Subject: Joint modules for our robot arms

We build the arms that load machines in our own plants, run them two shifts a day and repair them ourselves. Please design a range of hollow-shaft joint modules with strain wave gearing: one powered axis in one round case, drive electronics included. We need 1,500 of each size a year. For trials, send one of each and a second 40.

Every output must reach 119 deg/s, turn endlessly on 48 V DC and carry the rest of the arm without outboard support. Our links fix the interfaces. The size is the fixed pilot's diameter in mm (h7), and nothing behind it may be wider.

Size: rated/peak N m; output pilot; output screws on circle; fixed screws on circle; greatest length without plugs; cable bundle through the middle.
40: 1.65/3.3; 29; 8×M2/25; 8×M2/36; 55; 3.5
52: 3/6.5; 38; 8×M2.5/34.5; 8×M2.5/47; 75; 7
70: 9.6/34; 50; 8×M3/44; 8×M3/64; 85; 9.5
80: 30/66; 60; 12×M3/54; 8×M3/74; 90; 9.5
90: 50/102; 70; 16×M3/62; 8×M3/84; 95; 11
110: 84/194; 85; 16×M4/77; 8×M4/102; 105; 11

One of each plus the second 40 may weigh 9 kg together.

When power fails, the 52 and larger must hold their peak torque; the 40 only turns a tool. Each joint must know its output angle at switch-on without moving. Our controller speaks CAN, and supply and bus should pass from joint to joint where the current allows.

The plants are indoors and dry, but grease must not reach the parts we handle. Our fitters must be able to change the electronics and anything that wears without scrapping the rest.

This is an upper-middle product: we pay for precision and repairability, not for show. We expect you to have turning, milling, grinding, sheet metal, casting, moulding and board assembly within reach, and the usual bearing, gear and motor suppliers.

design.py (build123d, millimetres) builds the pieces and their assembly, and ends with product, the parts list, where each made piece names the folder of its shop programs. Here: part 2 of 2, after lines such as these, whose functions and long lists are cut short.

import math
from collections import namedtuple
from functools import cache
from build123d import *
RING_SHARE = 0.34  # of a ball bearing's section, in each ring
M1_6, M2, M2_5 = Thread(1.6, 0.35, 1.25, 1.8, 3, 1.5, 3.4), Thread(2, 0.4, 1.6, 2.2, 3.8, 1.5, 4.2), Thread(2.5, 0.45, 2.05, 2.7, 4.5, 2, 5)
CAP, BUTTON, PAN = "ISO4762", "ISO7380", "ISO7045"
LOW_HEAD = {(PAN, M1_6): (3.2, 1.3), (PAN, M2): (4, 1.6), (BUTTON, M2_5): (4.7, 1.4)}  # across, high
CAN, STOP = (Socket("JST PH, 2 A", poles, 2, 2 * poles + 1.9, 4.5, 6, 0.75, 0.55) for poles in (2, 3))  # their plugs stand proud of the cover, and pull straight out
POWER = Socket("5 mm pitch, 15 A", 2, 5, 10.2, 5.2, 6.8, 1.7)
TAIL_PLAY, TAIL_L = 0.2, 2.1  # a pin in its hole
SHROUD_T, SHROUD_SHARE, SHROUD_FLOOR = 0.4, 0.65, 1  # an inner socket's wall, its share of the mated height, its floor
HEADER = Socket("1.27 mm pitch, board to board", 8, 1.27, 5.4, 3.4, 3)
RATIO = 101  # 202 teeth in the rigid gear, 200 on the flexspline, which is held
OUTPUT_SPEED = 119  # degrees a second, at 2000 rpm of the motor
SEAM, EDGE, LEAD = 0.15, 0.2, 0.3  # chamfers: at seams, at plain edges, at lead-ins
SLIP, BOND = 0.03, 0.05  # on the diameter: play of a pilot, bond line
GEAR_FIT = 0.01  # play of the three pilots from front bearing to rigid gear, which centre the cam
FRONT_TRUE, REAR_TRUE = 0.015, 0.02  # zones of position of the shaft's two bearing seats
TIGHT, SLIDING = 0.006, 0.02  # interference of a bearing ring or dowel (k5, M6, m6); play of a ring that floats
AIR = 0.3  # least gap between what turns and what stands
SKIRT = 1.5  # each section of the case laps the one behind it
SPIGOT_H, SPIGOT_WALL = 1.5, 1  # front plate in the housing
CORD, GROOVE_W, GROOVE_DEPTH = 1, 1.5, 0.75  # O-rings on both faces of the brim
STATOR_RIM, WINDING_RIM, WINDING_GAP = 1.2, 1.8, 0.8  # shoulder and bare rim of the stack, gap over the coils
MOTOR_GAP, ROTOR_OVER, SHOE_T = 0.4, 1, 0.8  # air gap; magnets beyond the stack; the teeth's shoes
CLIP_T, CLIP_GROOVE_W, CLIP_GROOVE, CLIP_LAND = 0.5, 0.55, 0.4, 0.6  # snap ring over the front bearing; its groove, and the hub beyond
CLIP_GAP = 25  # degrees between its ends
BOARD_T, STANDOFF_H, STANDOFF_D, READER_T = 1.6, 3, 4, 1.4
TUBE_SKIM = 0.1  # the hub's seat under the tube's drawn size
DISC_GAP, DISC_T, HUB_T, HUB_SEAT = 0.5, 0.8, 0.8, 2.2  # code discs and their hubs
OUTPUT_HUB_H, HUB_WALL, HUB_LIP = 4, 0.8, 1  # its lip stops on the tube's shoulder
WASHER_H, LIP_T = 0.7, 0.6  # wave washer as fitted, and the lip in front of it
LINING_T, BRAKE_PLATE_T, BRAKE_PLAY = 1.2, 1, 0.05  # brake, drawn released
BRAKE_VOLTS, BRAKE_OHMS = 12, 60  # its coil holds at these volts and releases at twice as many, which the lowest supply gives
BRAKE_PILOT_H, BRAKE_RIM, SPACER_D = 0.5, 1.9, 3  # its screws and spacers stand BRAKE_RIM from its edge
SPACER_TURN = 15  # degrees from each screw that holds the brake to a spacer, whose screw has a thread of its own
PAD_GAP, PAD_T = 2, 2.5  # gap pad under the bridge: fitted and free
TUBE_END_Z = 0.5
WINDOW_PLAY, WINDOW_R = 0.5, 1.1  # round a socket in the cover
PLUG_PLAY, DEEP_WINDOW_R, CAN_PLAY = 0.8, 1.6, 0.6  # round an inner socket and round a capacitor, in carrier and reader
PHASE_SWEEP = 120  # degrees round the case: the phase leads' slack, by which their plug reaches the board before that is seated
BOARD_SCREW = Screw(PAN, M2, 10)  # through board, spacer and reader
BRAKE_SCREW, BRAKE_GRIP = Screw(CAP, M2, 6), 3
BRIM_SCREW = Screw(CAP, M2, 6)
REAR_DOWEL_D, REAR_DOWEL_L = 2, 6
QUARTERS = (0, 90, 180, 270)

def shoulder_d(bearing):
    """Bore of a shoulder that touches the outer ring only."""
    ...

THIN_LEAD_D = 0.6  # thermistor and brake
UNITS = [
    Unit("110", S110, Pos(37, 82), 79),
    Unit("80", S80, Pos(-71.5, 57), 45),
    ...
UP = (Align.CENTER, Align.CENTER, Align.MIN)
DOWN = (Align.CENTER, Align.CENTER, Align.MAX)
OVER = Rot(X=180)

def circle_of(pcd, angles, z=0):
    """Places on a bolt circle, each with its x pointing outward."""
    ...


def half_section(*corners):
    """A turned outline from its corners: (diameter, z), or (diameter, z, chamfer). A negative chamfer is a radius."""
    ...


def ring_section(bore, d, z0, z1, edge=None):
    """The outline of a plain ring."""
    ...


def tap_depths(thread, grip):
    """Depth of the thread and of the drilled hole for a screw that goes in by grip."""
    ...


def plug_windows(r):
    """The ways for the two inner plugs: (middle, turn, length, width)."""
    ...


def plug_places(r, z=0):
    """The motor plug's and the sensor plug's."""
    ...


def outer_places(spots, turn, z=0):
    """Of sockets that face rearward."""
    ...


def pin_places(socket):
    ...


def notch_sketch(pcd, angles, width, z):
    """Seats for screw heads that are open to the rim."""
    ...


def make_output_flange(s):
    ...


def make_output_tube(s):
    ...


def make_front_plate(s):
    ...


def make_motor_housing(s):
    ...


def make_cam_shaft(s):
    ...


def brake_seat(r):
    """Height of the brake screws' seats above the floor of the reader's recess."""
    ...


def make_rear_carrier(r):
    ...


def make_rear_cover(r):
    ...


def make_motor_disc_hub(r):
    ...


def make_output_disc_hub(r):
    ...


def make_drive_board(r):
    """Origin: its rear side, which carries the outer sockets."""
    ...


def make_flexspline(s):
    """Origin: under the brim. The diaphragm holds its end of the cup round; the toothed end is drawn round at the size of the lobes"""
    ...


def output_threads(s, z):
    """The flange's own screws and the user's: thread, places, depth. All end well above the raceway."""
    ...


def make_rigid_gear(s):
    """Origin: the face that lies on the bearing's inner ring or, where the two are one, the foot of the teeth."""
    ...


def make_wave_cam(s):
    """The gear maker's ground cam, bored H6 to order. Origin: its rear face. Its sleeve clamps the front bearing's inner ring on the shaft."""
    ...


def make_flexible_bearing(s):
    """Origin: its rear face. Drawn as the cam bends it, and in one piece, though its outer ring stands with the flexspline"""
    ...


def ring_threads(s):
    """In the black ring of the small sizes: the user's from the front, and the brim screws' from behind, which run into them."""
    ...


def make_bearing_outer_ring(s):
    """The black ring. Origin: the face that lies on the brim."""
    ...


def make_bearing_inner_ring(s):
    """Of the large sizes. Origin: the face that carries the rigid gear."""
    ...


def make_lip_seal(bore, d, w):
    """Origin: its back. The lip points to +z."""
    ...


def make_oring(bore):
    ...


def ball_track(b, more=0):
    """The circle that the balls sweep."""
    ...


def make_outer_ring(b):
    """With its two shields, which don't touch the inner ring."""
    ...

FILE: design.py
@cache
def make_inner_ring(b):
    """With its balls, drawn as their track"""
    ring = RING_SHARE * (b.d - b.bore)
    with BuildPart() as inner:
        revolve(half_section((b.bore, 0, EDGE), (b.bore + ring, 0), (b.bore + ring, b.w), (b.bore, b.w, EDGE)), Axis.Z)
        revolve(ball_track(b), Axis.Z)
    return inner.part


@cache
def make_wave_washer(r):
    """At its working height."""
    wave, turns = (WASHER_H - r.washer_t) / 2, [math.radians(7.5 * k) for k in range(48)]
    edges = [Edge.make_spline([(d / 2 * math.cos(a), d / 2 * math.sin(a), wave + wave * math.cos(r.waves * a)) for a in turns], periodic=True)
             for d in (r.washer_bore, r.bearing.d - 0.2)]
    with BuildPart() as washer:
        extrude(Face.make_surface_from_curves(*edges), amount=r.washer_t, dir=(0, 0, 1))
    return washer.part


@cache
def make_snap_ring(b):
    """Of flat wire and without lugs, as it sits in its groove. It covers only the bearing's outer ring."""
    with BuildPart() as ring:
        revolve(ring_section(shoulder_d(b), b.d + 2 * CLIP_GROOVE, 0, CLIP_T), Axis.Z, 360 - CLIP_GAP)
    return ring.part


# ---------------------------------------------------------------- bought: motor, brake, encoders
def tooth_w(s):
    return round(0.45 * math.pi * s.stator_bore / s.slots, 1)


def slot_ring(s):
    """The ring between the teeth's shoes and the back iron, where the coils lie."""
    with BuildSketch() as ring:
        Circle(s.stator_d / 2 - WINDING_RIM)
        Circle(s.stator_bore / 2 + SHOE_T, mode=Mode.SUBTRACT)
    return ring.sketch


@cache
def make_stator_stack(s):
    """Origin: the face that lies on the housing's shoulder."""
    with BuildPart() as stack:
        with BuildSketch():
            Circle(s.stator_d / 2)
            add(slot_ring(s), mode=Mode.SUBTRACT)
            with PolarLocations(0, s.slots):
                Rectangle(s.stator_d / 2 - 1, tooth_w(s), align=(Align.MIN, Align.CENTER))
            Circle(s.stator_bore / 2, mode=Mode.SUBTRACT)
            with PolarLocations(s.stator_bore / 2, s.slots, start_angle=180 / s.slots):
                Rectangle(3 * SHOE_T, 1, mode=Mode.SUBTRACT)  # slot mouths
        extrude(amount=s.stack_h)
    return stack.part


@cache
def make_stator_windings(s):
    """A coil on each tooth."""
    with BuildPart() as windings:
        with BuildSketch(Plane.XY.offset(-s.coil_h)):
            add(slot_ring(s))
            with PolarLocations(s.stator_bore / 2, s.slots, start_angle=180 / s.slots):
                Rectangle(s.stator_d - s.stator_bore - 4 * WINDING_RIM, 0.4, mode=Mode.SUBTRACT)
        extrude(amount=s.stack_h + 2 * s.coil_h)
        with PolarLocations(0, s.slots):
            Box(s.stator_d, tooth_w(s), s.stack_h, align=(Align.MIN, Align.CENTER, Align.MIN), mode=Mode.SUBTRACT)
    return windings.part


@cache
def make_rotor(s):
    """Magnets on a steel ring; the large ones have a web between hub and ring."""
    d = s.stator_bore - 2 * MOTOR_GAP
    hub, ring = s.rotor_bore + 4, d - 9
    with BuildPart() as rotor:
        revolve(ring_section(s.rotor_bore, d, 0, s.rotor_h, EDGE), Axis.Z)
        if ring - hub > 4:
            revolve(ring_section(hub, ring, 0, s.rotor_h - 2), Axis.Z, mode=Mode.SUBTRACT)
        with PolarLocations(d / 2, s.poles):
            Box(3, 0.5, s.rotor_h, align=UP, mode=Mode.SUBTRACT)  # between the magnets
    return rotor.part


def brake_bore(r):
    return r.square_d + 1.5


def coil_section(s):
    r = s.rear
    return ring_section(brake_bore(r) + 0.08 * r.brake_d, r.brake_d - 4 * BRAKE_RIM, s.iron_t, s.magnet_h)


def brake_screw_places(r, z=0):
    return circle_of(r.brake_pcd, r.brake_angles, z)


def spacer_angles(r):
    """The brake's three spacers stand beside its screws."""
    return [angle + SPACER_TURN for angle in r.brake_angles]


def spring_places(s, z):
    return circle_of(s.rear.brake_pcd, [angle + turn for angle in s.rear.brake_angles for turn in s.spring_turns], z)


@cache
def make_brake_magnet(s):
    """Origin, as for all of the brake: the face that lies on the carrier."""
    r = s.rear
    with BuildPart() as magnet:
        revolve(ring_section(brake_bore(r), r.brake_d, 0, s.magnet_h, EDGE), Axis.Z)
        revolve(coil_section(s), Axis.Z, mode=Mode.SUBTRACT)
        with Locations(*brake_screw_places(r)):
            Cylinder(M2.d / 2, tap_depths(M2, BRAKE_GRIP)[0], align=UP, mode=Mode.SUBTRACT)
        with Locations(*spring_places(s, s.magnet_h)):
            Hole(SPACER_D / 2 - 0.2, s.magnet_h - 1)
        with Locations(*circle_of(r.brake_d, [r.aux_angle + r.aux_sweep])):
            Box(4 * BRAKE_RIM + 0.4, r.aux_plug.length - 1, s.magnet_h, align=UP, mode=Mode.SUBTRACT)  # way out for the coil's leads
    return magnet.part


@cache
def make_brake_coil(s):
    with BuildPart() as coil:
        revolve(coil_section(s), Axis.Z)
    return coil.part


@cache
def make_brake_armature(s):
    """With its springs."""
    r = s.rear
    with BuildPart() as armature:
        revolve(ring_section(brake_bore(r), r.brake_d, s.magnet_h, s.magnet_h + s.iron_t), Axis.Z)
        extrude(notch_sketch(r.brake_pcd, spacer_angles(r), SPACER_D + 0.1, s.magnet_h), s.iron_t, mode=Mode.SUBTRACT)
        with Locations(*spring_places(s, 1)):
            Cylinder(SPACER_D / 2 - 0.3, s.magnet_h - 1, align=UP)
            Cylinder(SPACER_D / 2 - 0.7, s.magnet_h - 1, align=UP, mode=Mode.SUBTRACT)
    return armature.part


@cache
def make_friction_disc(s):
    """Its hole has a lead-in on the front, where the shaft's square enters."""
    r = s.rear
    with BuildPart() as disc:
        with BuildSketch() as square:
            Circle(r.square_d / 2 + 0.1)
            Rectangle(r.square_af + BOND, r.square_af + BOND, mode=Mode.INTERSECT)
        with BuildSketch(Plane.XY.offset(s.lining_z - r.brake_z)) as lining:
            Circle((r.brake_pcd - SPACER_D) / 2 - AIR)
            add(square.sketch, mode=Mode.SUBTRACT)
        extrude(lining.sketch, LINING_T)
        chamfer(disc.faces().sort_by(Axis.Z)[-1].inner_wires()[0].edges(), LEAD)
    return disc.part


@cache
def make_brake_plate(s):
    """With its spacers and their sunk screws, whose ends in the magnet aren't drawn"""
    r = s.rear
    under = s.lining_z - r.brake_z + LINING_T + BRAKE_PLAY
    with BuildPart() as plate:
        revolve(ring_section(r.square_d + 3, r.brake_d, under, under + BRAKE_PLATE_T), Axis.Z)
        with Locations(*circle_of(r.brake_pcd, spacer_angles(r), s.magnet_h)):
            Cylinder(SPACER_D / 2, under - s.magnet_h, align=UP)
        with BuildSketch(Plane.XY.offset(under + BRAKE_PLATE_T)):
            with Locations(*circle_of(r.brake_pcd, spacer_angles(r))):
                RegularPolygon(M2.key / 2, 6, major_radius=False)
        extrude(amount=-BRAKE_PLATE_T, mode=Mode.SUBTRACT)
    return plate.part


@cache
def make_code_disc(bore, d):
    """Copper sectors on glass-epoxy; they face -z."""
    with BuildPart() as disc:
        revolve(ring_section(bore, d, 0, DISC_T), Axis.Z)
        with PolarLocations((bore + d) / 4, 16):
            Box((d - bore) / 2 - 0.8, bore / 10, 0.1, align=UP, mode=Mode.SUBTRACT)
    return disc.part


@cache
def make_encoder_reader(r):
    """One board with the coils for both code discs. Origin: its rear side."""
    with BuildPart() as reader:
        with BuildSketch():
            Circle(r.board_d / 2)
            Circle(r.inner_disc_bore / 2 + AIR, mode=Mode.SUBTRACT)
            with Locations(*circle_of(r.standoff_pcd, r.standoff_angles)):
                Circle(M2.clear / 2, mode=Mode.SUBTRACT)
            for middle, turn, length, width in plug_windows(r):
                with Locations(Pos(*middle) * Rot(Z=turn - 90) * Pos(width / 2, 0)):
                    RectangleRounded(2 * width, length, WINDOW_R, mode=Mode.SUBTRACT)
            if r.can:
                add(notch_sketch(r.can_pcd, r.can_angles, r.can.d + 2 * CAN_PLAY, 0), mode=Mode.SUBTRACT)
        extrude(amount=READER_T)
        with Locations(*circle_of(r.dish_d + 2, (30, 150))):
            Box(4, 4, 0.8, align=DOWN)  # a converter chip for each disc
    return reader.part


# ---------------------------------------------------------------- bought: sockets, fasteners, gap pad
@cache
def make_socket(socket):
    """An open socket with its pins and two keyed corners. Origin: the board."""
    pin = 1.8 if socket is POWER else 0.3
    with BuildPart() as shell:
        Box(socket.length, socket.width, socket.height, align=UP)
        with BuildSketch(Plane.XY.offset(1)) as mouth:
            Rectangle(socket.length - 1, socket.width - 1)
            chamfer(mouth.vertices().group_by(Axis.X)[0], 1)
        extrude(amount=socket.height, mode=Mode.SUBTRACT)
        with Locations(*pin_places(socket)):
            Cylinder(pin / 2, socket.height - 0.8, align=UP)
            if socket.drill:
                Cylinder((socket.drill - TAIL_PLAY) / 2, TAIL_L, align=DOWN)
    return shell.part


def plug_sketch(socket, play=0, key=False):
    with BuildSketch() as sketch:
        Rectangle(socket.length - 2 * SHROUD_T + play, socket.width - 2 * SHROUD_T + play)
        if key:
            Rectangle(socket.pitch + play, socket.width / 2, align=(Align.CENTER, Align.MIN))
    return sketch.sketch


@cache
def make_inner_socket(socket):
    """Origin, as for its plug: the board's front."""
    with BuildPart() as shroud:
        Box(socket.length, socket.width, SHROUD_SHARE * socket.height, align=UP)
        with BuildSketch(Plane.XY.offset(SHROUD_FLOOR)):
            add(plug_sketch(socket, BOND, key=True))
        extrude(amount=socket.height, mode=Mode.SUBTRACT)
        with Locations((0, 0, -TAIL_L)), Locations(*pin_places(socket)):
            Cylinder((socket.drill - TAIL_PLAY) / 2, TAIL_L + socket.height / 2, align=UP)
    return shroud.part


@cache
def make_plug(socket):
    """Its contacts, which grip the socket's pins, are drawn as tight holes"""
    with BuildPart() as plug:
        with BuildSketch(Plane.XY.offset(SHROUD_FLOOR)):
            add(plug_sketch(socket))
        extrude(amount=socket.height - SHROUD_FLOOR)
        chamfer(plug.faces().sort_by(Axis.Z)[0].edges(), LEAD)
        with BuildSketch(Plane.XY.offset(2 * SHROUD_FLOOR)):
            add(plug_sketch(socket, key=True))
        extrude(amount=SHROUD_SHARE * socket.height - 2 * SHROUD_FLOOR)
        with Locations(*pin_places(socket)):
            Cylinder((socket.drill - TAIL_PLAY - SLIDING) / 2, socket.height / 2 + AIR, align=UP, mode=Mode.SUBTRACT)
    return plug.part


@cache
def make_header():
    """Both halves in one, though the upper one is soldered to the reader"""
    with BuildPart() as header:
        Box(HEADER.length, HEADER.width, HEADER.height, align=UP)
    return header.part


@cache
def make_screw(screw):
    """Origin: under the head."""
    thread = screw.thread
    across, high = LOW_HEAD.get((screw.standard, thread), (thread.head, thread.d))
    crown = 0.1 * thread.d if screw.standard == CAP else -0.7 * high
    with BuildPart() as part:
        revolve(half_section((0, -screw.length), (thread.d, -screw.length, 0.12 * thread.d), (thread.d, 0), (across, 0), (across, high, crown), (0, high)), Axis.Z)
        with BuildSketch(Plane.XY.offset(high)):
            if screw.standard == PAN:
                Rectangle(thread.d, 0.25 * thread.d)
                Rectangle(0.25 * thread.d, thread.d)
            else:
                RegularPolygon((thread.key if screw.standard == CAP else 1.5) / 2, 6, major_radius=False)
        extrude(amount=-0.55 * high, mode=Mode.SUBTRACT)
    return part.part


@cache
def make_dowel(d, length):
    with BuildPart() as dowel:
        Cylinder((d + TIGHT) / 2, length, align=UP)
        chamfer(dowel.edges().filter_by(GeomType.CIRCLE), 0.1 * d)
    return dowel.part


@cache
def make_standoff():
    """Origin: the face that clamps the reader."""
    with BuildPart() as standoff:
        revolve(ring_section(M2.clear, STANDOFF_D, -STANDOFF_H, 0), Axis.Z)
    return standoff.part


@cache
def make_gap_pad(r):
    """Origin: the side that sticks to the board."""
    with BuildPart() as pad:
        Box(*r.pad[1:], PAD_T, align=DOWN)
    return pad.part


# ---------------------------------------------------------------- one unit's parts list
Item = namedtuple("Item", "name body shape places entry")
STEEL, COPPER, RUBBER, EPOXY, NYLON, BRASS = 7.85, 6, 1.3, 1.9, 2, 8.5  # g/cm3; copper as potted coils, nylon with its contacts


def at(z):
    return [Pos(0, 0, z)]


def threads(*kinds):
    """Tapped holes of a bought piece, each going down from its place. kinds: (thread, places, depth)."""
    return [{"male": False, "d": thread.d, "pitch": thread.pitch, "from": [round(v, 3) for v in place.position],
             "to": [round(v, 3) for v in (place * Pos(0, 0, -depth)).position]} for thread, places, depth in kinds for place in places]


def parts_list(s):
    """Role in the unit: the piece's name, the body that carries it, its shape, its places."""
    r, items = s.rear, {}

    def made(role, name, body, shape, z, material, finish):
        items[role] = Item(name, body, shape, at(z), {"folder": name.lower().replace(" ", "_"), "material": material, "finish": finish})

    def bought(role, name, body, shape, places, sold_as, material, finish, density, **more):
        entry = {"bought": sold_as, "material": material, "finish": finish, "grams": float(f"{shape.volume * density / 1000:.3g}"), **more}
        items[role] = Item(name, body, shape, places, entry)

    def screws(role, name, body, screw, places, finish="blackened steel"):
        size = f"M{screw.thread.d:g}x{screw.length}"
        items[role] = Item(f"{name} {size}", body, make_screw(screw), places, {"bought": f"{screw.standard} {size}", "finish": finish})

    def dowel(role, d, length, places):
        bought(role, f"Dowel {d}x{length}", "case", make_dowel(d, length), places, f"hardened dowel pin {d} m6 x {length}, steel, ISO 8734", "steel", "bright steel", STEEL)

    def ball_bearing(role, b, outer_body, inner_body, z):
        sold_as = f"ball bearing {b.name} ZZ, {b.bore} x {b.d} x {b.w}"
        bought(f"{role} outer", f"Bearing {b.name} outer ring", outer_body, make_outer_ring(b), at(z), sold_as, "bearing steel", "bright steel", STEEL)
        bought(f"{role} inner", f"Bearing {b.name} inner ring", inner_body, make_inner_ring(b), at(z), sold_as, "bearing steel", "bright steel", STEEL)

    def socket(role, name, kind, shape, places, finish, half="socket"):
        bought(role, name, "case", shape, places, f"{kind.poles}-pole {half}, {kind.name}", "nylon with tinned contacts", finish, NYLON)

    made("flange", f"Output flange {s.d}", "output", make_output_flange(s), s.flange_z, "aluminium 7075-T6", "satin aluminium")
    made("tube", f"Output tube {s.d}", "output", make_output_tube(s), TUBE_END_Z, "stainless steel 304", "stainless steel")
    made("plate", f"Front plate {s.d}", "case", make_front_plate(s), s.plate_z, "aluminium 6061-T6", "#0b0b10 anodised")
    made("housing", f"Motor housing {s.d}", "case", make_motor_housing(s), r.housing_z, "aluminium 6061-T6", "brushed aluminium")
    made("shaft", f"Cam shaft {s.d}", "rotor", make_cam_shaft(s), r.shaft_z, "alloy steel 42CrMo4", "blackened steel")
    made("carrier", f"Rear carrier {r.name}", "case", make_rear_carrier(r), r.carrier_z, "aluminium 6061-T6", "brushed aluminium")
    made("cover", f"Rear cover {r.name}", "case", make_rear_cover(r), 0, "aluminium 6061-T6", "brushed aluminium")
    made("motor hub", f"Motor disc hub {r.name}", "rotor", make_motor_disc_hub(r), r.bearing_z, "aluminium 7075-T6", "aluminium")
    made("output hub", f"Output disc hub {r.name}", "output", make_output_disc_hub(r), r.disc_z + DISC_T, "aluminium 7075-T6", "aluminium")
    made("board", f"Drive board {r.name}", "case", make_drive_board(r), r.board_z, "FR4", "green")

    # Limits to order with them: the black ring h7 outside, the brim 0.05 to 0.2 under that size, so that it stays below the pilot even at its lowest.
    gear_set = f"strain wave reducer, hat component set {s.gear_size}, 200 and 202 teeth, {s.rated} N m"
    crossed = f"crossed roller bearing for hat set {s.gear_size}, {s.inner_bore} x {s.d} x {s.ring_h}"
    if s.one_piece:
        gear_set = crossed = f"strain wave reducer, hat unit {s.gear_size} with its crossed roller bearing, 200 and 202 teeth, {s.rated} N m"
    bought("flexspline", f"Flexspline {s.d}", "case", make_flexspline(s), at(s.brim_z), gear_set, "alloy steel", "chrome", STEEL)
    bought("gear", f"Rigid gear {s.d}", "output", make_rigid_gear(s), at(s.gear_z), gear_set, "alloy steel", "chrome", STEEL,
           threads=threads(*output_threads(s, s.gear_h)) if s.one_piece else [])
    bought("wave", f"Flexible bearing {s.d}", "rotor", make_flexible_bearing(s), at(s.cam_z), gear_set, "bearing steel", "bright steel", STEEL)
    bought("cam", f"Wave generator cam {s.d}", "rotor", make_wave_cam(s), at(s.cam_z), gear_set, "alloy steel", "bright steel", STEEL)
    bought("ring", f"Crossed roller outer ring {s.d}", "case", make_bearing_outer_ring(s), at(s.ring_z), crossed, "bearing steel", "#0b0b10 gloss paint", STEEL,
           threads=threads(*ring_threads(s)))
    if not s.one_piece:
        bought("inner ring", f"Crossed roller inner ring {s.d}", "output", make_bearing_inner_ring(s), at(s.gear_z), crossed, "bearing steel", "bright steel", STEEL,
               threads=threads(*output_threads(s, 0)))
    output_seal, shaft_seal = (s.gear_d, s.lip_seal_d, s.lip_seal_w), (s.track_d, s.seal_d, s.seal_w)  # lips drawn as fitted
    bought("output seal", f"Output seal {s.d}", "case", make_lip_seal(*output_seal), [Pos(0, 0, s.ring_top_z) * OVER],
           "rotary lip seal {} x {} x {}, NBR, supplied with the output bearing".format(*output_seal), "rubber NBR", "black rubber", RUBBER)
    bought("shaft seal", f"Shaft seal {s.d}", "case", make_lip_seal(*shaft_seal), at(s.seal_z),
           "rotary lip seal {} x {} x {}, NBR".format(*shaft_seal), "rubber NBR", "black rubber", RUBBER)
    for role, z in (("plate O-ring", s.brim_z - GROOVE_DEPTH / 2), ("ring O-ring", s.ring_z + GROOVE_DEPTH / 2)):
        items[role] = Item(f"Brim seal {s.d}", "case", make_oring(s.oring_bore), at(z), {"bought": f"ORING {s.oring_bore}x{CORD}"})

    ball_bearing("front", s.bearing, "case", "rotor", s.bearing_z)
    ball_bearing("rear", r.bearing, "case", "rotor", r.bearing_z)
    ball_bearing("tube", r.tube_bearing, "case", "output", r.tube_bearing_z)
    bought("clip", f"Snap ring {s.d}", "case", make_snap_ring(s.bearing), at(s.clip_z),
           f"flat wire circlip for a bore of {s.bearing.d}, {CLIP_T} thick", "spring steel", "bright steel", STEEL, flexible=True)
    bought("washer", f"Wave washer {r.name}", "case", make_wave_washer(r), at(r.washer_z),
           f"wave spring washer for bearing {r.bearing.name}, {r.washer_t} thick, {r.washer_free} free, {r.preload} N at {WASHER_H}",
           "spring steel", "bright steel", STEEL, flexible=True)

    motor = f"frameless torque motor {s.stator_d} x {s.stack_h}, 48 V, {s.motor_torque} N m, with thermistor"
    bought("stator", f"Stator {s.d}", "case", make_stator_stack(s), at(s.stack_z), motor, "laminated silicon steel", "steel", STEEL)
    bought("windings", f"Stator windings {s.d}", "case", make_stator_windings(s), at(s.stack_z), motor, "copper, potted", "copper", COPPER)
    bought("rotor", f"Rotor {s.d}", "rotor", make_rotor(s), at(s.rotor_z), motor, "steel ring with neodymium magnets", "nickel", STEEL)
    if r.brake_d:
        brake = f"thin spring-applied brake {s.brake_torque} N m, {BRAKE_VOLTS} V, {BRAKE_OHMS} ohms, over-excited at {2 * BRAKE_VOLTS} V to release, {r.brake_d} across"
        seat = at(r.brake_z)
        bought("magnet", f"Brake magnet {s.d}", "case", make_brake_magnet(s), seat, brake, "soft steel", "nickel", STEEL,
               threads=threads((M2, [place * OVER for place in brake_screw_places(r)], tap_depths(M2, BRAKE_GRIP)[0])))
        bought("coil", f"Brake coil {s.d}", "case", make_brake_coil(s), seat, brake, "copper, potted", "copper", COPPER)
        bought("armature", f"Brake armature {s.d}", "case", make_brake_armature(s), seat, brake, "soft steel", "blackened steel", STEEL)
        bought("lining", f"Brake friction disc {s.d}", "rotor", make_friction_disc(s), seat, brake, "friction lining on steel", "brown plastic", STEEL / 2)
        bought("brake plate", f"Brake plate {s.d}", "case", make_brake_plate(s), seat, brake, "steel", "bright steel", STEEL)
        screws("brake screws", "Brake screw", "case", BRAKE_SCREW, [place * OVER for place in brake_screw_places(r, r.carrier_z + brake_seat(r))])

    encoder = f"dual absolute inductive ring encoder {r.outer_disc_d}, 19 bit, 3.3 V"
    bought("reader", f"Encoder reader {r.name}", "case", make_encoder_reader(r), at(r.reader_z), encoder, "FR4", "green plastic", EPOXY)
    bought("motor disc", f"Motor code disc {r.name}", "rotor", make_code_disc(r.outer_disc_bore, r.outer_disc_d), at(r.disc_z), encoder, "FR4", "gold", EPOXY)
    bought("output disc", f"Output code disc {r.name}", "output", make_code_disc(r.inner_disc_bore, r.inner_disc_d), at(r.disc_z), encoder, "FR4", "gold", EPOXY)
    bought("standoffs", "Board spacer", "case", make_standoff(), circle_of(r.standoff_pcd, r.standoff_angles, r.reader_z),
           f"surface-mount spacer {STANDOFF_D} x {M2.clear} x {STANDOFF_H}, tinned", "brass", "brass", BRASS)

    front = r.board_z + BOARD_T
    for role, plug, place in zip(("motor", "sensor"), (r.motor_plug, r.aux_plug), plug_places(r, front)):
        name, size = role.capitalize(), f"{plug.poles}x{plug.pitch:g}"
        socket(f"{role} socket", f"{name} socket {size}", plug, make_inner_socket(plug), [place], "white plastic")
        socket(f"{role} plug", f"{name} plug {size}", plug, make_plug(plug), [place], "white plastic", "plug")
    socket("header", "Encoder header", HEADER, make_header(), [Pos(*r.header_at, front)], "black plastic", "connector pair")
    socket("signal", "Stop socket" if r.signal is STOP else "Signal socket", r.signal, make_socket(r.signal),
           outer_places(r.signal_at, r.signal_turn, r.board_z), "white plastic")
    if r.power_at:
        socket("can", "CAN socket", CAN, make_socket(CAN), outer_places(r.can_at, r.signal_turn, r.board_z), "white plastic")
        socket("power", "Power socket", POWER, make_socket(POWER), outer_places(r.power_at, r.signal_turn, r.board_z), "yellow plastic")
    bought("pad", f"Gap pad {r.name}", "case", make_gap_pad(r), [Pos(r.pad[0], 0, r.board_z)],
           f"thermal gap pad {r.pad[1]} x {r.pad[2]} x {PAD_T}, 5 W/mK, ultra-soft, tacky", "silicone", "blue rubber", 3)

    screws("flange screws", "Flange screw", "output", s.flange_screw, circle_of(s.flange_pcd, QUARTERS, s.length - s.flange_sink))
    screws("ring screws", "Ring screw", "case", s.ring_screw, circle_of(s.ring_pcd, s.ring_angles, s.ring_top_z - s.ring_sink))
    if s.brim_angles:
        screws("brim screws", "Brim screw", "case", BRIM_SCREW, [place * OVER for place in circle_of(s.ring_pcd, s.brim_angles, s.plate_z)], "stainless steel")
    screws("carrier screws", "Carrier screw", "case", r.carrier_screw, [place * OVER for place in circle_of(r.cover_pcd, r.carrier_angles, r.carrier_seat_z)])
    screws("board screws", "Board screw", "case", BOARD_SCREW, [place * OVER for place in circle_of(r.standoff_pcd, r.standoff_angles, r.board_z)])
    screws("cover screws", "Cover screw", "case", r.cover_screw, [place * OVER for place in circle_of(r.cover_pcd, r.cover_angles, r.screw_sink)])
    dowel("front dowel", s.dowel_d, s.dowel_l, circle_of(s.ring_pcd, s.dowel_angles, s.dowel_z))
    dowel("rear dowel", REAR_DOWEL_D, REAR_DOWEL_L, circle_of(r.cover_pcd, [r.dowel_angle], r.housing_z - REAR_DOWEL_L / 2))
    return items


def close_sizes(s):
    """Role in the unit: the bands of its press fits for cam and disc hubs, and of its seats and registers that centre the cam."""
    r = s.rear
    mouth, tube_seat = s.spigot_d + BOND, r.tube_d - TUBE_SKIM
    front_z, rear_z = s.bearing_z + s.bearing.w / 2, r.bearing_z + r.bearing.w / 2

    def band(d, z, size, **more):
        return {"at": [0, 0, round(z, 3)], "d": round(d, 3), "size": size, **more}

    return {
        "plate": [band(s.brim_bore - GEAR_FIT, s.plate_t + s.brim_pilot_h / 2, "js6"), band(mouth - SLIP, -SPIGOT_H / 2, "js7"),
                  band(s.bearing.d - TIGHT, front_z - s.plate_z, "JS6", position=FRONT_TRUE)],
        "housing": [band(mouth, s.plate_z - SPIGOT_H / 2 - r.housing_z, "JS7"), band(r.register_d, -SKIRT / 2, "JS7")],
        "carrier": [band(r.register_d - SLIP, r.housing_z - SKIRT / 2 - r.carrier_z, "js6"),
                    band(r.bearing.d + SLIDING, rear_z - r.carrier_z, "H6", position=REAR_TRUE)],
        "shaft": [band(r.hub_seat_d, HUB_SEAT / 2, "js5"), band(s.cam_seat_d + s.cam_fit, s.cam_z + s.wave_w / 2 - r.shaft_z, "js5"),
                  band(r.bearing.bore + TIGHT, rear_z - r.shaft_z, "js5"), band(s.bearing.bore + TIGHT, front_z - r.shaft_z, "js5")],
        "motor hub": [band(r.hub_seat_d - r.hub_fit, -HUB_SEAT / 2, "JS6")],
        "output hub": [band(tube_seat - r.tube_fit, 0, "JS7")],
        "tube": [band(tube_seat, r.tube_shoulder_z + OUTPUT_HUB_H / 2 - TUBE_END_Z, "js6")],
    }

class Joint:
    """One unit in its place: its copies, by role, and what product has to say about it."""

    def __init__(j, unit, placed):
        j.unit, j.s, j.items, j.copies = unit, unit.size, parts_list(unit.size), {}
        for role, item in j.items.items():
            frame = unit.place * Rot(Z=unit.turn if item.body == "output" else 0)
            others = placed.setdefault(item.name, [])
            j.copies[role] = [f"{item.name}-{len(others) + k + 1}" for k in range(len(item.places))]
            others += [frame * place * item.shape for place in item.places]
        j.axis, j.motor = f"joint {unit.name}", f"motor {unit.name}"

    def __getitem__(j, role):
        return j.copies[role][0]

    def point(j, x, y, z, angle=0):
        return [round(v, 3) for v in (j.unit.place * Rot(Z=angle) * Pos(x, y, z)).position]

    def way(j, x, y, z, angle=0):
        return [round(v, 5) for v in (Location((0, 0, 0), j.unit.place.orientation) * Rot(Z=angle) * Pos(x, y, z)).position]

    def bodies(j):
        return {f"{body} {j.unit.name}": [copy for role, item in j.items.items() if item.body == body for copy in j.copies[role]] for body in ("output", "rotor")}

    def hinges(j):
        return [{"name": name, "type": "hinge", "on": "cases", "moves": f"{body} {j.unit.name}", "at": j.point(0, 0, z), "axis": j.way(0, 0, 1)}
                for name, body, z in ((j.axis, "output", j.s.race_z), (j.motor, "rotor", j.s.bearing_z + j.s.bearing.w / 2))]

    def joins(j):
        pairs = {
            # The outer rings of the front bearing and of the tube's bearing go in with anaerobic retaining compound for 150 C, on masked and primed seats:
            # it holds them when the warm aluminium lets go. The seals' own oversize isn't drawn
            "press": [("front outer", "plate"), ("front inner", "shaft"), ("rear inner", "shaft"), ("tube outer", "cover"),
                      ("cam", "shaft"), ("motor hub", "shaft"), ("output hub", "tube"), ("shaft seal", "plate"), ("output seal", "ring"),
                      ("front dowel", "ring"), ("front dowel", "flexspline"), ("rear dowel", "housing"),
                      ("motor plug", "motor socket"), ("sensor plug", "sensor socket")],
            # The stator's epoxy cures at 120 C, so the housing grips it when cooler. The tube is bonded in a jig that centres its far end.
            # The gap pad only clings, and is then squeezed by the cover
            "glue": [("stator", "housing"), ("rotor", "shaft"), ("tube", "flange"), ("motor disc", "motor hub"), ("output disc", "output hub"), ("pad", "board")],
            "solder": [("standoffs", "reader"), *[(role, "board") for role in ("motor socket", "sensor socket", "header", "signal", "can", "power")]],
        }
        return [[copy, j[other], how] for how, some in pairs.items() for role, other in some for copy in j.copies.get(role, [])]

    def cables(j):
        """Three phases and the thermistor's pair come down from the windings, and the brake's pair out of its coil. All run part of the way
        round the case, as slack, and then down through the carrier to their plugs."""
        s, r, down = j.s, j.s.rear, j.way(0, 0, -1)
        leads = []
        for plug, angle, sweep, d, colours in (
                (r.motor_plug, r.motor_angle, -PHASE_SWEEP, r.phase_d, ("red", "yellow", "black")),
                (r.aux_plug, r.aux_angle, r.aux_sweep, THIN_LEAD_D, ("white", "blue", "blue", "white") if r.brake_d else ("white", "white"))):
            way, bend, top = -math.copysign(1, sweep), max(3 * d, 2.2), s.stack_z - s.coil_h
            for pole, (colour, pin) in enumerate(zip(colours, pin_places(plug))):
                y, lane = pin.position.X, r.lead_r + (pole - (plug.poles - 1) / 2) * (d + 0.15)
                if colour == "blue":
                    out = j.way(1, 0, 0, angle + sweep)
                    start = [[j.point(x, y, r.lead_z, angle + sweep), out] for x in (r.brake_d / 2 - 2 * BRAKE_RIM, lane - bend)]
                else:
                    start = [[j.point(r.plug_r, y, z, angle + sweep), down] for z in sorted({top, min(top, r.lead_z + bend)}, reverse=True)]
                first, last = angle + sweep + math.degrees((y + way * bend) / lane), angle + math.degrees((y - way * bend) / lane)
                slack = [[j.point(lane, 0, r.lead_z, a), j.way(0, way, 0, a)] for a in (first + (last - first) * k / 3 for k in range(4))]
                plug_top = r.board_z + BOARD_T + plug.height
                end = [[j.point(r.plug_r, y, z, angle), down] for z in (r.lead_z - bend, plug_top)]
                leads.append({"d": d, "finish": f"{colour} plastic", "through": [["cases", *place] for place in start + slack + end]})
        return leads

    def order(j):
        """The unit is built aside, from the motor outward, and then set down in its place. Every screw gets medium threadlocker.
        For service it comes apart in the reverse order: the two disc hubs and the cam are drawn off with a puller, and no bond is broken.
        The teeth and the flexible bearing are greased, and the faces of the rigid gear get flange sealant; neither is drawn"""
        def names(roles):
            return [name for role in roles for name in (j.copies.get(role, []) if role[0] != "@" else [f"{role} {j.unit.name}"])]

        def first(*roles):
            return {"put": names(roles)}

        def front(*roles):
            return {"put": names(roles), "from": j.way(0, 0, 1), "travel": j.s.length}

        def rear(*roles):
            return {"put": names(roles), "from": j.way(0, 0, -1), "travel": j.s.length}

        def group(name, *steps):
            return {"group": f"{name} {j.unit.name}", "steps": [step for step in steps if step.get("put", True)]}

        return [
            group(
                "unit",
                first("housing"), front("stator", "windings"), rear("rear dowel"),
                group(
                    "front end",
                    first("plate"), rear("shaft seal"), front("front outer", "front inner"), front("clip"),
                    group("shaft", first("shaft"), rear("rotor")), rear("@shaft"), front("plate O-ring"),
                    # The flexspline goes into the rigid gear while it is still round.
                    group("reducer", first("ring", "gear" if j.s.one_piece else "inner ring"), front("output seal"), front(*([] if j.s.one_piece else ["gear"])),
                          rear("ring O-ring"), rear("flexspline"), rear("front dowel")),
                    front("@reducer"), rear("brim screws"),
                    # The wave generator goes in last, from the toothed end; the shaft's rear end takes the force of pressing.
                    front("cam", "wave")),
                # The ring screws are tightened crosswise while the shaft is turned slowly.
                front("@front end"), front("ring screws"),
                # The brake is released through its leads, and the shaft turned until its square has found the disc. The plugs pass through the windows.
                group("carrier", first("carrier"), front("magnet", "coil", "armature", "lining", "brake plate"), rear("brake screws")), rear("@carrier"),
                rear("carrier screws"), rear("washer"),
                # The shaft's front end is still open and stands on the anvil, so no force of pressing passes through the front bearing's balls.
                # From the 70 up, two screws in the user's holes keep the rigid gear on meanwhile.
                rear("rear outer", "rear inner"), group("motor disc", first("motor hub"), rear("motor disc")), rear("@motor disc"),
                # Two gauge pins in the user's holes clock the flange while its screws are tightened. It then stands on the anvil for the output's hub.
                group("flange", first("flange"), rear("tube")), front("@flange"), front("flange screws"),
                group("output disc", first("output hub"), rear("output disc")), rear("@output disc"),
                group("reader", first("reader"), rear("standoffs")), rear("@reader"),
                # The plugs are drawn out on their slack, and go into the board while it is held off.
                group("board", first("board"), front("motor socket", "sensor socket", "header"), rear("signal", "can", "power"), front("motor plug", "sensor plug")),
                rear("@board"), rear("board screws"), rear("pad"),
                group("cover", first("cover"), front("tube outer", "tube inner")), rear("@cover"), rear("cover screws")),
            {"put": names(["@unit"]), "from": [0, 0, 1], "travel": j.s.length},
        ]


if __name__ == "__main__":
    placed = {}
    units = [Joint(unit, placed) for unit in UNITS]
    assembly = Compound(children=[
        *placed["Output flange 40"],  # Output flange 40
        *placed["Output flange 52"],  # Output flange 52
        *placed["Output flange 70"],  # Output flange 70
        *placed["Output flange 90"],  # Output flange 90
        *placed["Output flange 80"],  # Output flange 80
        *placed["Output flange 110"],  # Output flange 110
        *placed["Output tube 40"],  # Output tube 40
        *placed["Output tube 52"],  # Output tube 52
        *placed["Output tube 70"],  # Output tube 70
        *placed["Output tube 90"],  # Output tube 90
        *placed["Output tube 80"],  # Output tube 80
        *placed["Output tube 110"],  # Output tube 110
        *placed["Front plate 40"],  # Front plate 40
        *placed["Front plate 52"],  # Front plate 52
        *placed["Front plate 70"],  # Front plate 70
        *placed["Front plate 90"],  # Front plate 90
        *placed["Front plate 80"],  # Front plate 80
        *placed["Front plate 110"],  # Front plate 110
        *placed["Motor housing 40"],  # Motor housing 40
        *placed["Motor housing 52"],  # Motor housing 52
        *placed["Motor housing 70"],  # Motor housing 70
        *placed["Motor housing 90"],  # Motor housing 90
        *placed["Motor housing 80"],  # Motor housing 80
        *placed["Motor housing 110"],  # Motor housing 110
        *placed["Cam shaft 40"],  # Cam shaft 40
        *placed["Cam shaft 52"],  # Cam shaft 52
        *placed["Cam shaft 70"],  # Cam shaft 70
        *placed["Cam shaft 90"],  # Cam shaft 90
        *placed["Cam shaft 80"],  # Cam shaft 80
        *placed["Cam shaft 110"],  # Cam shaft 110
        *placed["Rear carrier 40"],  # Rear carrier 40
        *placed["Rear carrier 52"],  # Rear carrier 52
        *placed["Rear carrier 70"],  # Rear carrier 70
        *placed["Rear carrier 90"],  # Rear carrier 90
        *placed["Rear cover 40"],  # Rear cover 40
        *placed["Rear cover 52"],  # Rear cover 52
        *placed["Rear cover 70"],  # Rear cover 70
        *placed["Rear cover 90"],  # Rear cover 90
        *placed["Motor disc hub 40"],  # Motor disc hub 40
        *placed["Motor disc hub 52"],  # Motor disc hub 52
        *placed["Motor disc hub 70"],  # Motor disc hub 70
        *placed["Motor disc hub 90"],  # Motor disc hub 90
        *placed["Output disc hub 40"],  # Output disc hub 40
        *placed["Output disc hub 52"],  # Output disc hub 52
        *placed["Output disc hub 70"],  # Output disc hub 70
        *placed["Output disc hub 90"],  # Output disc hub 90
        *placed["Drive board 40"],  # Drive board 40
        *placed["Drive board 52"],  # Drive board 52
        *placed["Drive board 70"],  # Drive board 70
        *placed["Drive board 90"],  # Drive board 90
        *placed["Flexspline 40"],  # Flexspline 40
        *placed["Flexspline 52"],  # Flexspline 52
        *placed["Flexspline 70"],  # Flexspline 70
        *placed["Flexspline 90"],  # Flexspline 90
        *placed["Flexspline 80"],  # Flexspline 80
        *placed["Flexspline 110"],  # Flexspline 110
        *placed["Rigid gear 40"],  # Rigid gear 40
        *placed["Rigid gear 52"],  # Rigid gear 52
        *placed["Rigid gear 70"],  # Rigid gear 70
        *placed["Rigid gear 90"],  # Rigid gear 90
        *placed["Rigid gear 80"],  # Rigid gear 80
        *placed["Rigid gear 110"],  # Rigid gear 110
        *placed["Flexible bearing 40"],  # Flexible bearing 40
        *placed["Flexible bearing 52"],  # Flexible bearing 52
        *placed["Flexible bearing 70"],  # Flexible bearing 70
        *placed["Flexible bearing 90"],  # Flexible bearing 90
        *placed["Flexible bearing 80"],  # Flexible bearing 80
        *placed["Flexible bearing 110"],  # Flexible bearing 110
        *placed["Wave generator cam 40"],  # Wave generator cam 40
        *placed["Wave generator cam 52"],  # Wave generator cam 52
        *placed["Wave generator cam 70"],  # Wave generator cam 70
        *placed["Wave generator cam 80"],  # Wave generator cam 80
        *placed["Wave generator cam 90"],  # Wave generator cam 90
        *placed["Wave generator cam 110"],  # Wave generator cam 110
        *placed["Crossed roller outer ring 40"],  # Crossed roller outer ring 40
        *placed["Crossed roller outer ring 52"],  # Crossed roller outer ring 52
        *placed["Crossed roller outer ring 70"],  # Crossed roller outer ring 70
        *placed["Crossed roller outer ring 90"],  # Crossed roller outer ring 90
        *placed["Crossed roller outer ring 80"],  # Crossed roller outer ring 80
        *placed["Crossed roller outer ring 110"],  # Crossed roller outer ring 110
        *placed["Crossed roller inner ring 70"],  # Crossed roller inner ring 70
        *placed["Crossed roller inner ring 90"],  # Crossed roller inner ring 90
        *placed["Crossed roller inner ring 80"],  # Crossed roller inner ring 80
        *placed["Crossed roller inner ring 110"],  # Crossed roller inner ring 110
        *placed["Output seal 40"],  # Output seal 40
        *placed["Output seal 52"],  # Output seal 52
        *placed["Output seal 70"],  # Output seal 70
        *placed["Output seal 90"],  # Output seal 90
        *placed["Output seal 80"],  # Output seal 80
        *placed["Output seal 110"],  # Output seal 110
        *placed["Shaft seal 40"],  # Shaft seal 40
        *placed["Shaft seal 52"],  # Shaft seal 52
        *placed["Shaft seal 70"],  # Shaft seal 70
        *placed["Shaft seal 90"],  # Shaft seal 90
        *placed["Shaft seal 80"],  # Shaft seal 80
        *placed["Shaft seal 110"],  # Shaft seal 110
        *placed["Brim seal 40"],  # Brim seal 40
        *placed["Brim seal 52"],  # Brim seal 52
        *placed["Brim seal 70"],  # Brim seal 70
        *placed["Brim seal 90"],  # Brim seal 90
        *placed["Brim seal 80"],  # Brim seal 80
        *placed["Brim seal 110"],  # Brim seal 110
        *placed["Bearing 6700 outer ring"],  # Bearing 6700 outer ring
        *placed["Bearing 6703 outer ring"],  # Bearing 6703 outer ring
        *placed["Bearing 6704 outer ring"],  # Bearing 6704 outer ring
        *placed["Bearing 6805 outer ring"],  # Bearing 6805 outer ring
        *placed["Bearing 6804 outer ring"],  # Bearing 6804 outer ring
        *placed["Bearing 6806 outer ring"],  # Bearing 6806 outer ring
        *placed["Bearing 6700 inner ring"],  # Bearing 6700 inner ring
        *placed["Bearing 6703 inner ring"],  # Bearing 6703 inner ring
        *placed["Bearing 6704 inner ring"],  # Bearing 6704 inner ring
        *placed["Bearing 6805 inner ring"],  # Bearing 6805 inner ring
        *placed["Bearing 6804 inner ring"],  # Bearing 6804 inner ring
        *placed["Bearing 6806 inner ring"],  # Bearing 6806 inner ring
        *placed["Bearing MR128 outer ring"],  # Bearing MR128 outer ring
        *placed["Bearing 6701 outer ring"],  # Bearing 6701 outer ring
        *placed["Bearing MR128 inner ring"],  # Bearing MR128 inner ring
        *placed["Bearing 6701 inner ring"],  # Bearing 6701 inner ring
        *placed["Bearing 6702 outer ring"],  # Bearing 6702 outer ring
        *placed["Bearing 6702 inner ring"],  # Bearing 6702 inner ring
        *placed["Bearing MR85 outer ring"],  # Bearing MR85 outer ring
        *placed["Bearing 679 outer ring"],  # Bearing 679 outer ring
        *placed["Bearing MR85 inner ring"],  # Bearing MR85 inner ring
        *placed["Bearing 679 inner ring"],  # Bearing 679 inner ring
        *placed["Wave washer 40"],  # Wave washer 40
        *placed["Wave washer 52"],  # Wave washer 52
        *placed["Wave washer 70"],  # Wave washer 70
        *placed["Wave washer 90"],  # Wave washer 90
        *placed["Snap ring 40"],  # Snap ring 40
        *placed["Snap ring 52"],  # Snap ring 52
        *placed["Snap ring 70"],  # Snap ring 70
        *placed["Snap ring 80"],  # Snap ring 80
        *placed["Snap ring 90"],  # Snap ring 90
        *placed["Snap ring 110"],  # Snap ring 110
        *placed["Stator 40"],  # Stator 40
        *placed["Stator 52"],  # Stator 52
        *placed["Stator 70"],  # Stator 70
        *placed["Stator 90"],  # Stator 90
        *placed["Stator 80"],  # Stator 80
        *placed["Stator 110"],  # Stator 110
        *placed["Stator windings 40"],  # Stator windings 40
        *placed["Stator windings 52"],  # Stator windings 52
        *placed["Stator windings 70"],  # Stator windings 70
        *placed["Stator windings 90"],  # Stator windings 90
        *placed["Stator windings 80"],  # Stator windings 80
        *placed["Stator windings 110"],  # Stator windings 110
        *placed["Rotor 40"],  # Rotor 40
        *placed["Rotor 52"],  # Rotor 52
        *placed["Rotor 70"],  # Rotor 70
        *placed["Rotor 90"],  # Rotor 90
        *placed["Rotor 80"],  # Rotor 80
        *placed["Rotor 110"],  # Rotor 110
        *placed["Brake magnet 52"],  # Brake magnet 52
        *placed["Brake magnet 70"],  # Brake magnet 70
        *placed["Brake magnet 90"],  # Brake magnet 90
        *placed["Brake magnet 80"],  # Brake magnet 80
        *placed["Brake magnet 110"],  # Brake magnet 110
        *placed["Brake coil 52"],  # Brake coil 52
        *placed["Brake coil 70"],  # Brake coil 70
        *placed["Brake coil 90"],  # Brake coil 90
        *placed["Brake coil 80"],  # Brake coil 80
        *placed["Brake coil 110"],  # Brake coil 110
        *placed["Brake armature 52"],  # Brake armature 52
        *placed["Brake armature 70"],  # Brake armature 70
        *placed["Brake armature 90"],  # Brake armature 90
        *placed["Brake armature 80"],  # Brake armature 80
        *placed["Brake armature 110"],  # Brake armature 110
        *placed["Brake friction disc 52"],  # Brake friction disc 52
        *placed["Brake friction disc 70"],  # Brake friction disc 70
        *placed["Brake friction disc 90"],  # Brake friction disc 90
        *placed["Brake friction disc 80"],  # Brake friction disc 80
        *placed["Brake friction disc 110"],  # Brake friction disc 110
        *placed["Brake plate 52"],  # Brake plate 52
        *placed["Brake plate 70"],  # Brake plate 70
        *placed["Brake plate 90"],  # Brake plate 90
        *placed["Brake plate 80"],  # Brake plate 80
        *placed["Brake plate 110"],  # Brake plate 110
        *placed["Brake screw M2x6"],  # Brake screw M2x6
        *placed["Encoder reader 40"],  # Encoder reader 40
        *placed["Encoder reader 52"],  # Encoder reader 52
        *placed["Encoder reader 70"],  # Encoder reader 70
        *placed["Encoder reader 90"],  # Encoder reader 90
        *placed["Motor code disc 40"],  # Motor code disc 40
        *placed["Motor code disc 52"],  # Motor code disc 52
        *placed["Motor code disc 70"],  # Motor code disc 70
        *placed["Motor code disc 90"],  # Motor code disc 90
        *placed["Output code disc 40"],  # Output code disc 40
        *placed["Output code disc 52"],  # Output code disc 52
        *placed["Output code disc 70"],  # Output code disc 70
        *placed["Output code disc 90"],  # Output code disc 90
        *placed["Board spacer"],  # Board spacer
        *placed["Motor socket 3x1.25"],  # Motor socket 3x1.25
        *placed["Motor socket 3x3"],  # Motor socket 3x3
        *placed["Motor socket 3x3.5"],  # Motor socket 3x3.5
        *placed["Motor plug 3x1.25"],  # Motor plug 3x1.25
        *placed["Motor plug 3x3"],  # Motor plug 3x3
        *placed["Motor plug 3x3.5"],  # Motor plug 3x3.5
        *placed["Sensor socket 2x1.25"],  # Sensor socket 2x1.25
        *placed["Sensor socket 4x1.25"],  # Sensor socket 4x1.25
        *placed["Sensor plug 2x1.25"],  # Sensor plug 2x1.25
        *placed["Sensor plug 4x1.25"],  # Sensor plug 4x1.25
        *placed["Encoder header"],  # Encoder header
        *placed["Signal socket"],  # Signal socket
        *placed["Stop socket"],  # Stop socket
        *placed["CAN socket"],  # CAN socket
        *placed["Power socket"],  # Power socket
        *placed["Gap pad 40"],  # Gap pad 40
        *placed["Gap pad 52"],  # Gap pad 52
        *placed["Gap pad 70"],  # Gap pad 70
        *placed["Gap pad 90"],  # Gap pad 90
        *placed["Flange screw M2.5x12"],  # Flange screw M2.5x12
        *placed["Flange screw M2.5x16"],  # Flange screw M2.5x16
        *placed["Flange screw M1.6x3"],  # Flange screw M1.6x3
        *placed["Flange screw M1.6x4"],  # Flange screw M1.6x4
        *placed["Ring screw M1.6x12"],  # Ring screw M1.6x12
        *placed["Ring screw M2x12"],  # Ring screw M2x12
        *placed["Ring screw M2x20"],  # Ring screw M2x20
        *placed["Ring screw M2.5x25"],  # Ring screw M2.5x25
        *placed["Brim screw M2x6"],  # Brim screw M2x6
        *placed["Board screw M2x10"],  # Board screw M2x10
        *placed["Carrier screw M1.6x10"],  # Carrier screw M1.6x10
        *placed["Carrier screw M1.6x16"],  # Carrier screw M1.6x16
        *placed["Carrier screw M2x16"],  # Carrier screw M2x16
        *placed["Carrier screw M2x12"],  # Carrier screw M2x12
        *placed["Cover screw M1.6x22"],  # Cover screw M1.6x22
        *placed["Cover screw M2x30"],  # Cover screw M2x30
        *placed["Cover screw M2.5x30"],  # Cover screw M2.5x30
        *placed["Cover screw M2.5x25"],  # Cover screw M2.5x25
        *placed["Dowel 2x8"],  # Dowel 2x8
        *placed["Dowel 2x16"],  # Dowel 2x16
        *placed["Dowel 3x16"],  # Dowel 3x16
        *placed["Dowel 4x16"],  # Dowel 4x16
        *placed["Dowel 2x6"],  # Dowel 2x6
    ])

    # Electrics of each unit. Supply: 24 to 48 V from the host, through its fuse and emergency contactor, at the power sockets
    # (40: on the signal sockets); 0.3, 0.6, 2.5, 5, 8 and 14 A at peak torque for the six sizes.
    #         Joints are chained up to 15 A (40: 1 A), so the 110 has a feed of its own. Each board taps the chain through its own fuse
    #         (0.75, 1.5, 8 and 20 A); the surge clamp behind that also blows it if the supply is reversed.
    #         The host takes the braking energy. Above 56 V, as when its contactor has opened, the controller shorts the windings instead.
    # 48 V rail: three-phase bridge on the drive board, at 40 kHz -> motor plug -> three phase leads -> stator;
    #            0.5 A fuse and brake switch, pulsed to 24 V (0.4 A) for 0.2 s to release and then to 12 V (0.2 A) -> sensor plug -> two blue leads
    #            -> brake coil (none in the 40).
    # 12 V rail, 0.15 A, 100 V step-down on the board (40 and 52: 6 V, from a 60 V step-down behind an RC filter): gate drivers.
    # 3.3 V rail, 0.12 A, 100 V step-down (40 and 52: linear, from 6 V): controller with its crystal, CAN transceiver,
    #             from the 70 up the two shunt amplifiers, and through the encoder header the reader of both code discs.
    # Thermistor: two white leads -> sensor plug, whose contacts unlatch when the brake is changed -> controller.
    # CAN: in and out on two sockets; the harness ends it with 120 ohms.
    # Stop: the host's contactor cuts the supply, which drops the brake; the loop on the stop socket (not on the 40) goes to the controller,
    #       and from the 70 up also takes the gate drivers' rail away.
    product = {
        "name": "Hollow-shaft strain wave joint modules, sizes 40 to 110",
        "yearly": 1500,  # of each size
        "part_of": "robot arm",
        "pieces": {item.name: item.entry for j in units for item in j.items.values()},
        "bodies": {"cases": [], **{name: copies for j in units for name, copies in j.bodies().items()}},
        "joins": [join for j in units for join in j.joins()],
        "tolerances": {j.items[role].name: {"general": "ISO 2768-mK", "features": bands} for j in units for role, bands in close_sizes(j.s).items()},
        "joints": [hinge for j in units for hinge in j.hinges()],
        "couples": [{"follows": j.motor, "drive": j.axis, "ratio": RATIO, "between": [j["wave"], j["gear"]], "unit": True} for j in units],
        "drives": [{"joint": j.axis, "by": [j["stator"], j["rotor"]], "rated": j.s.rated, "peak": j.s.peak, "speed": OUTPUT_SPEED,
                    "brake": bool(j.s.rear.brake_d)} for j in units],
        "tools": [{"on": j["flange"], "at": j.point(0, 0, j.s.length), "payload_kg": j.s.payload} for j in units],  # a joint is rated by torque; the payloads are estimates
        "cables": [lead for j in units for lead in j.cables()],
        "order": [step for j in units for step in j.order()],
        "show": [{"move": {j.axis: angle * way for j, way in zip(units, (1, -1, -1, 1, -1, 1, -1))}, "seconds": seconds}
                 for angle, seconds in ((190, 2.5), (-30, 3), (0, 0.5))],
        "spec": {"grams": sum(j.s.grams for j in units), "volts": 48,
                 "loads": [{"joint": j.axis, "newton_metres": j.s.peak} for j in units]},
    }
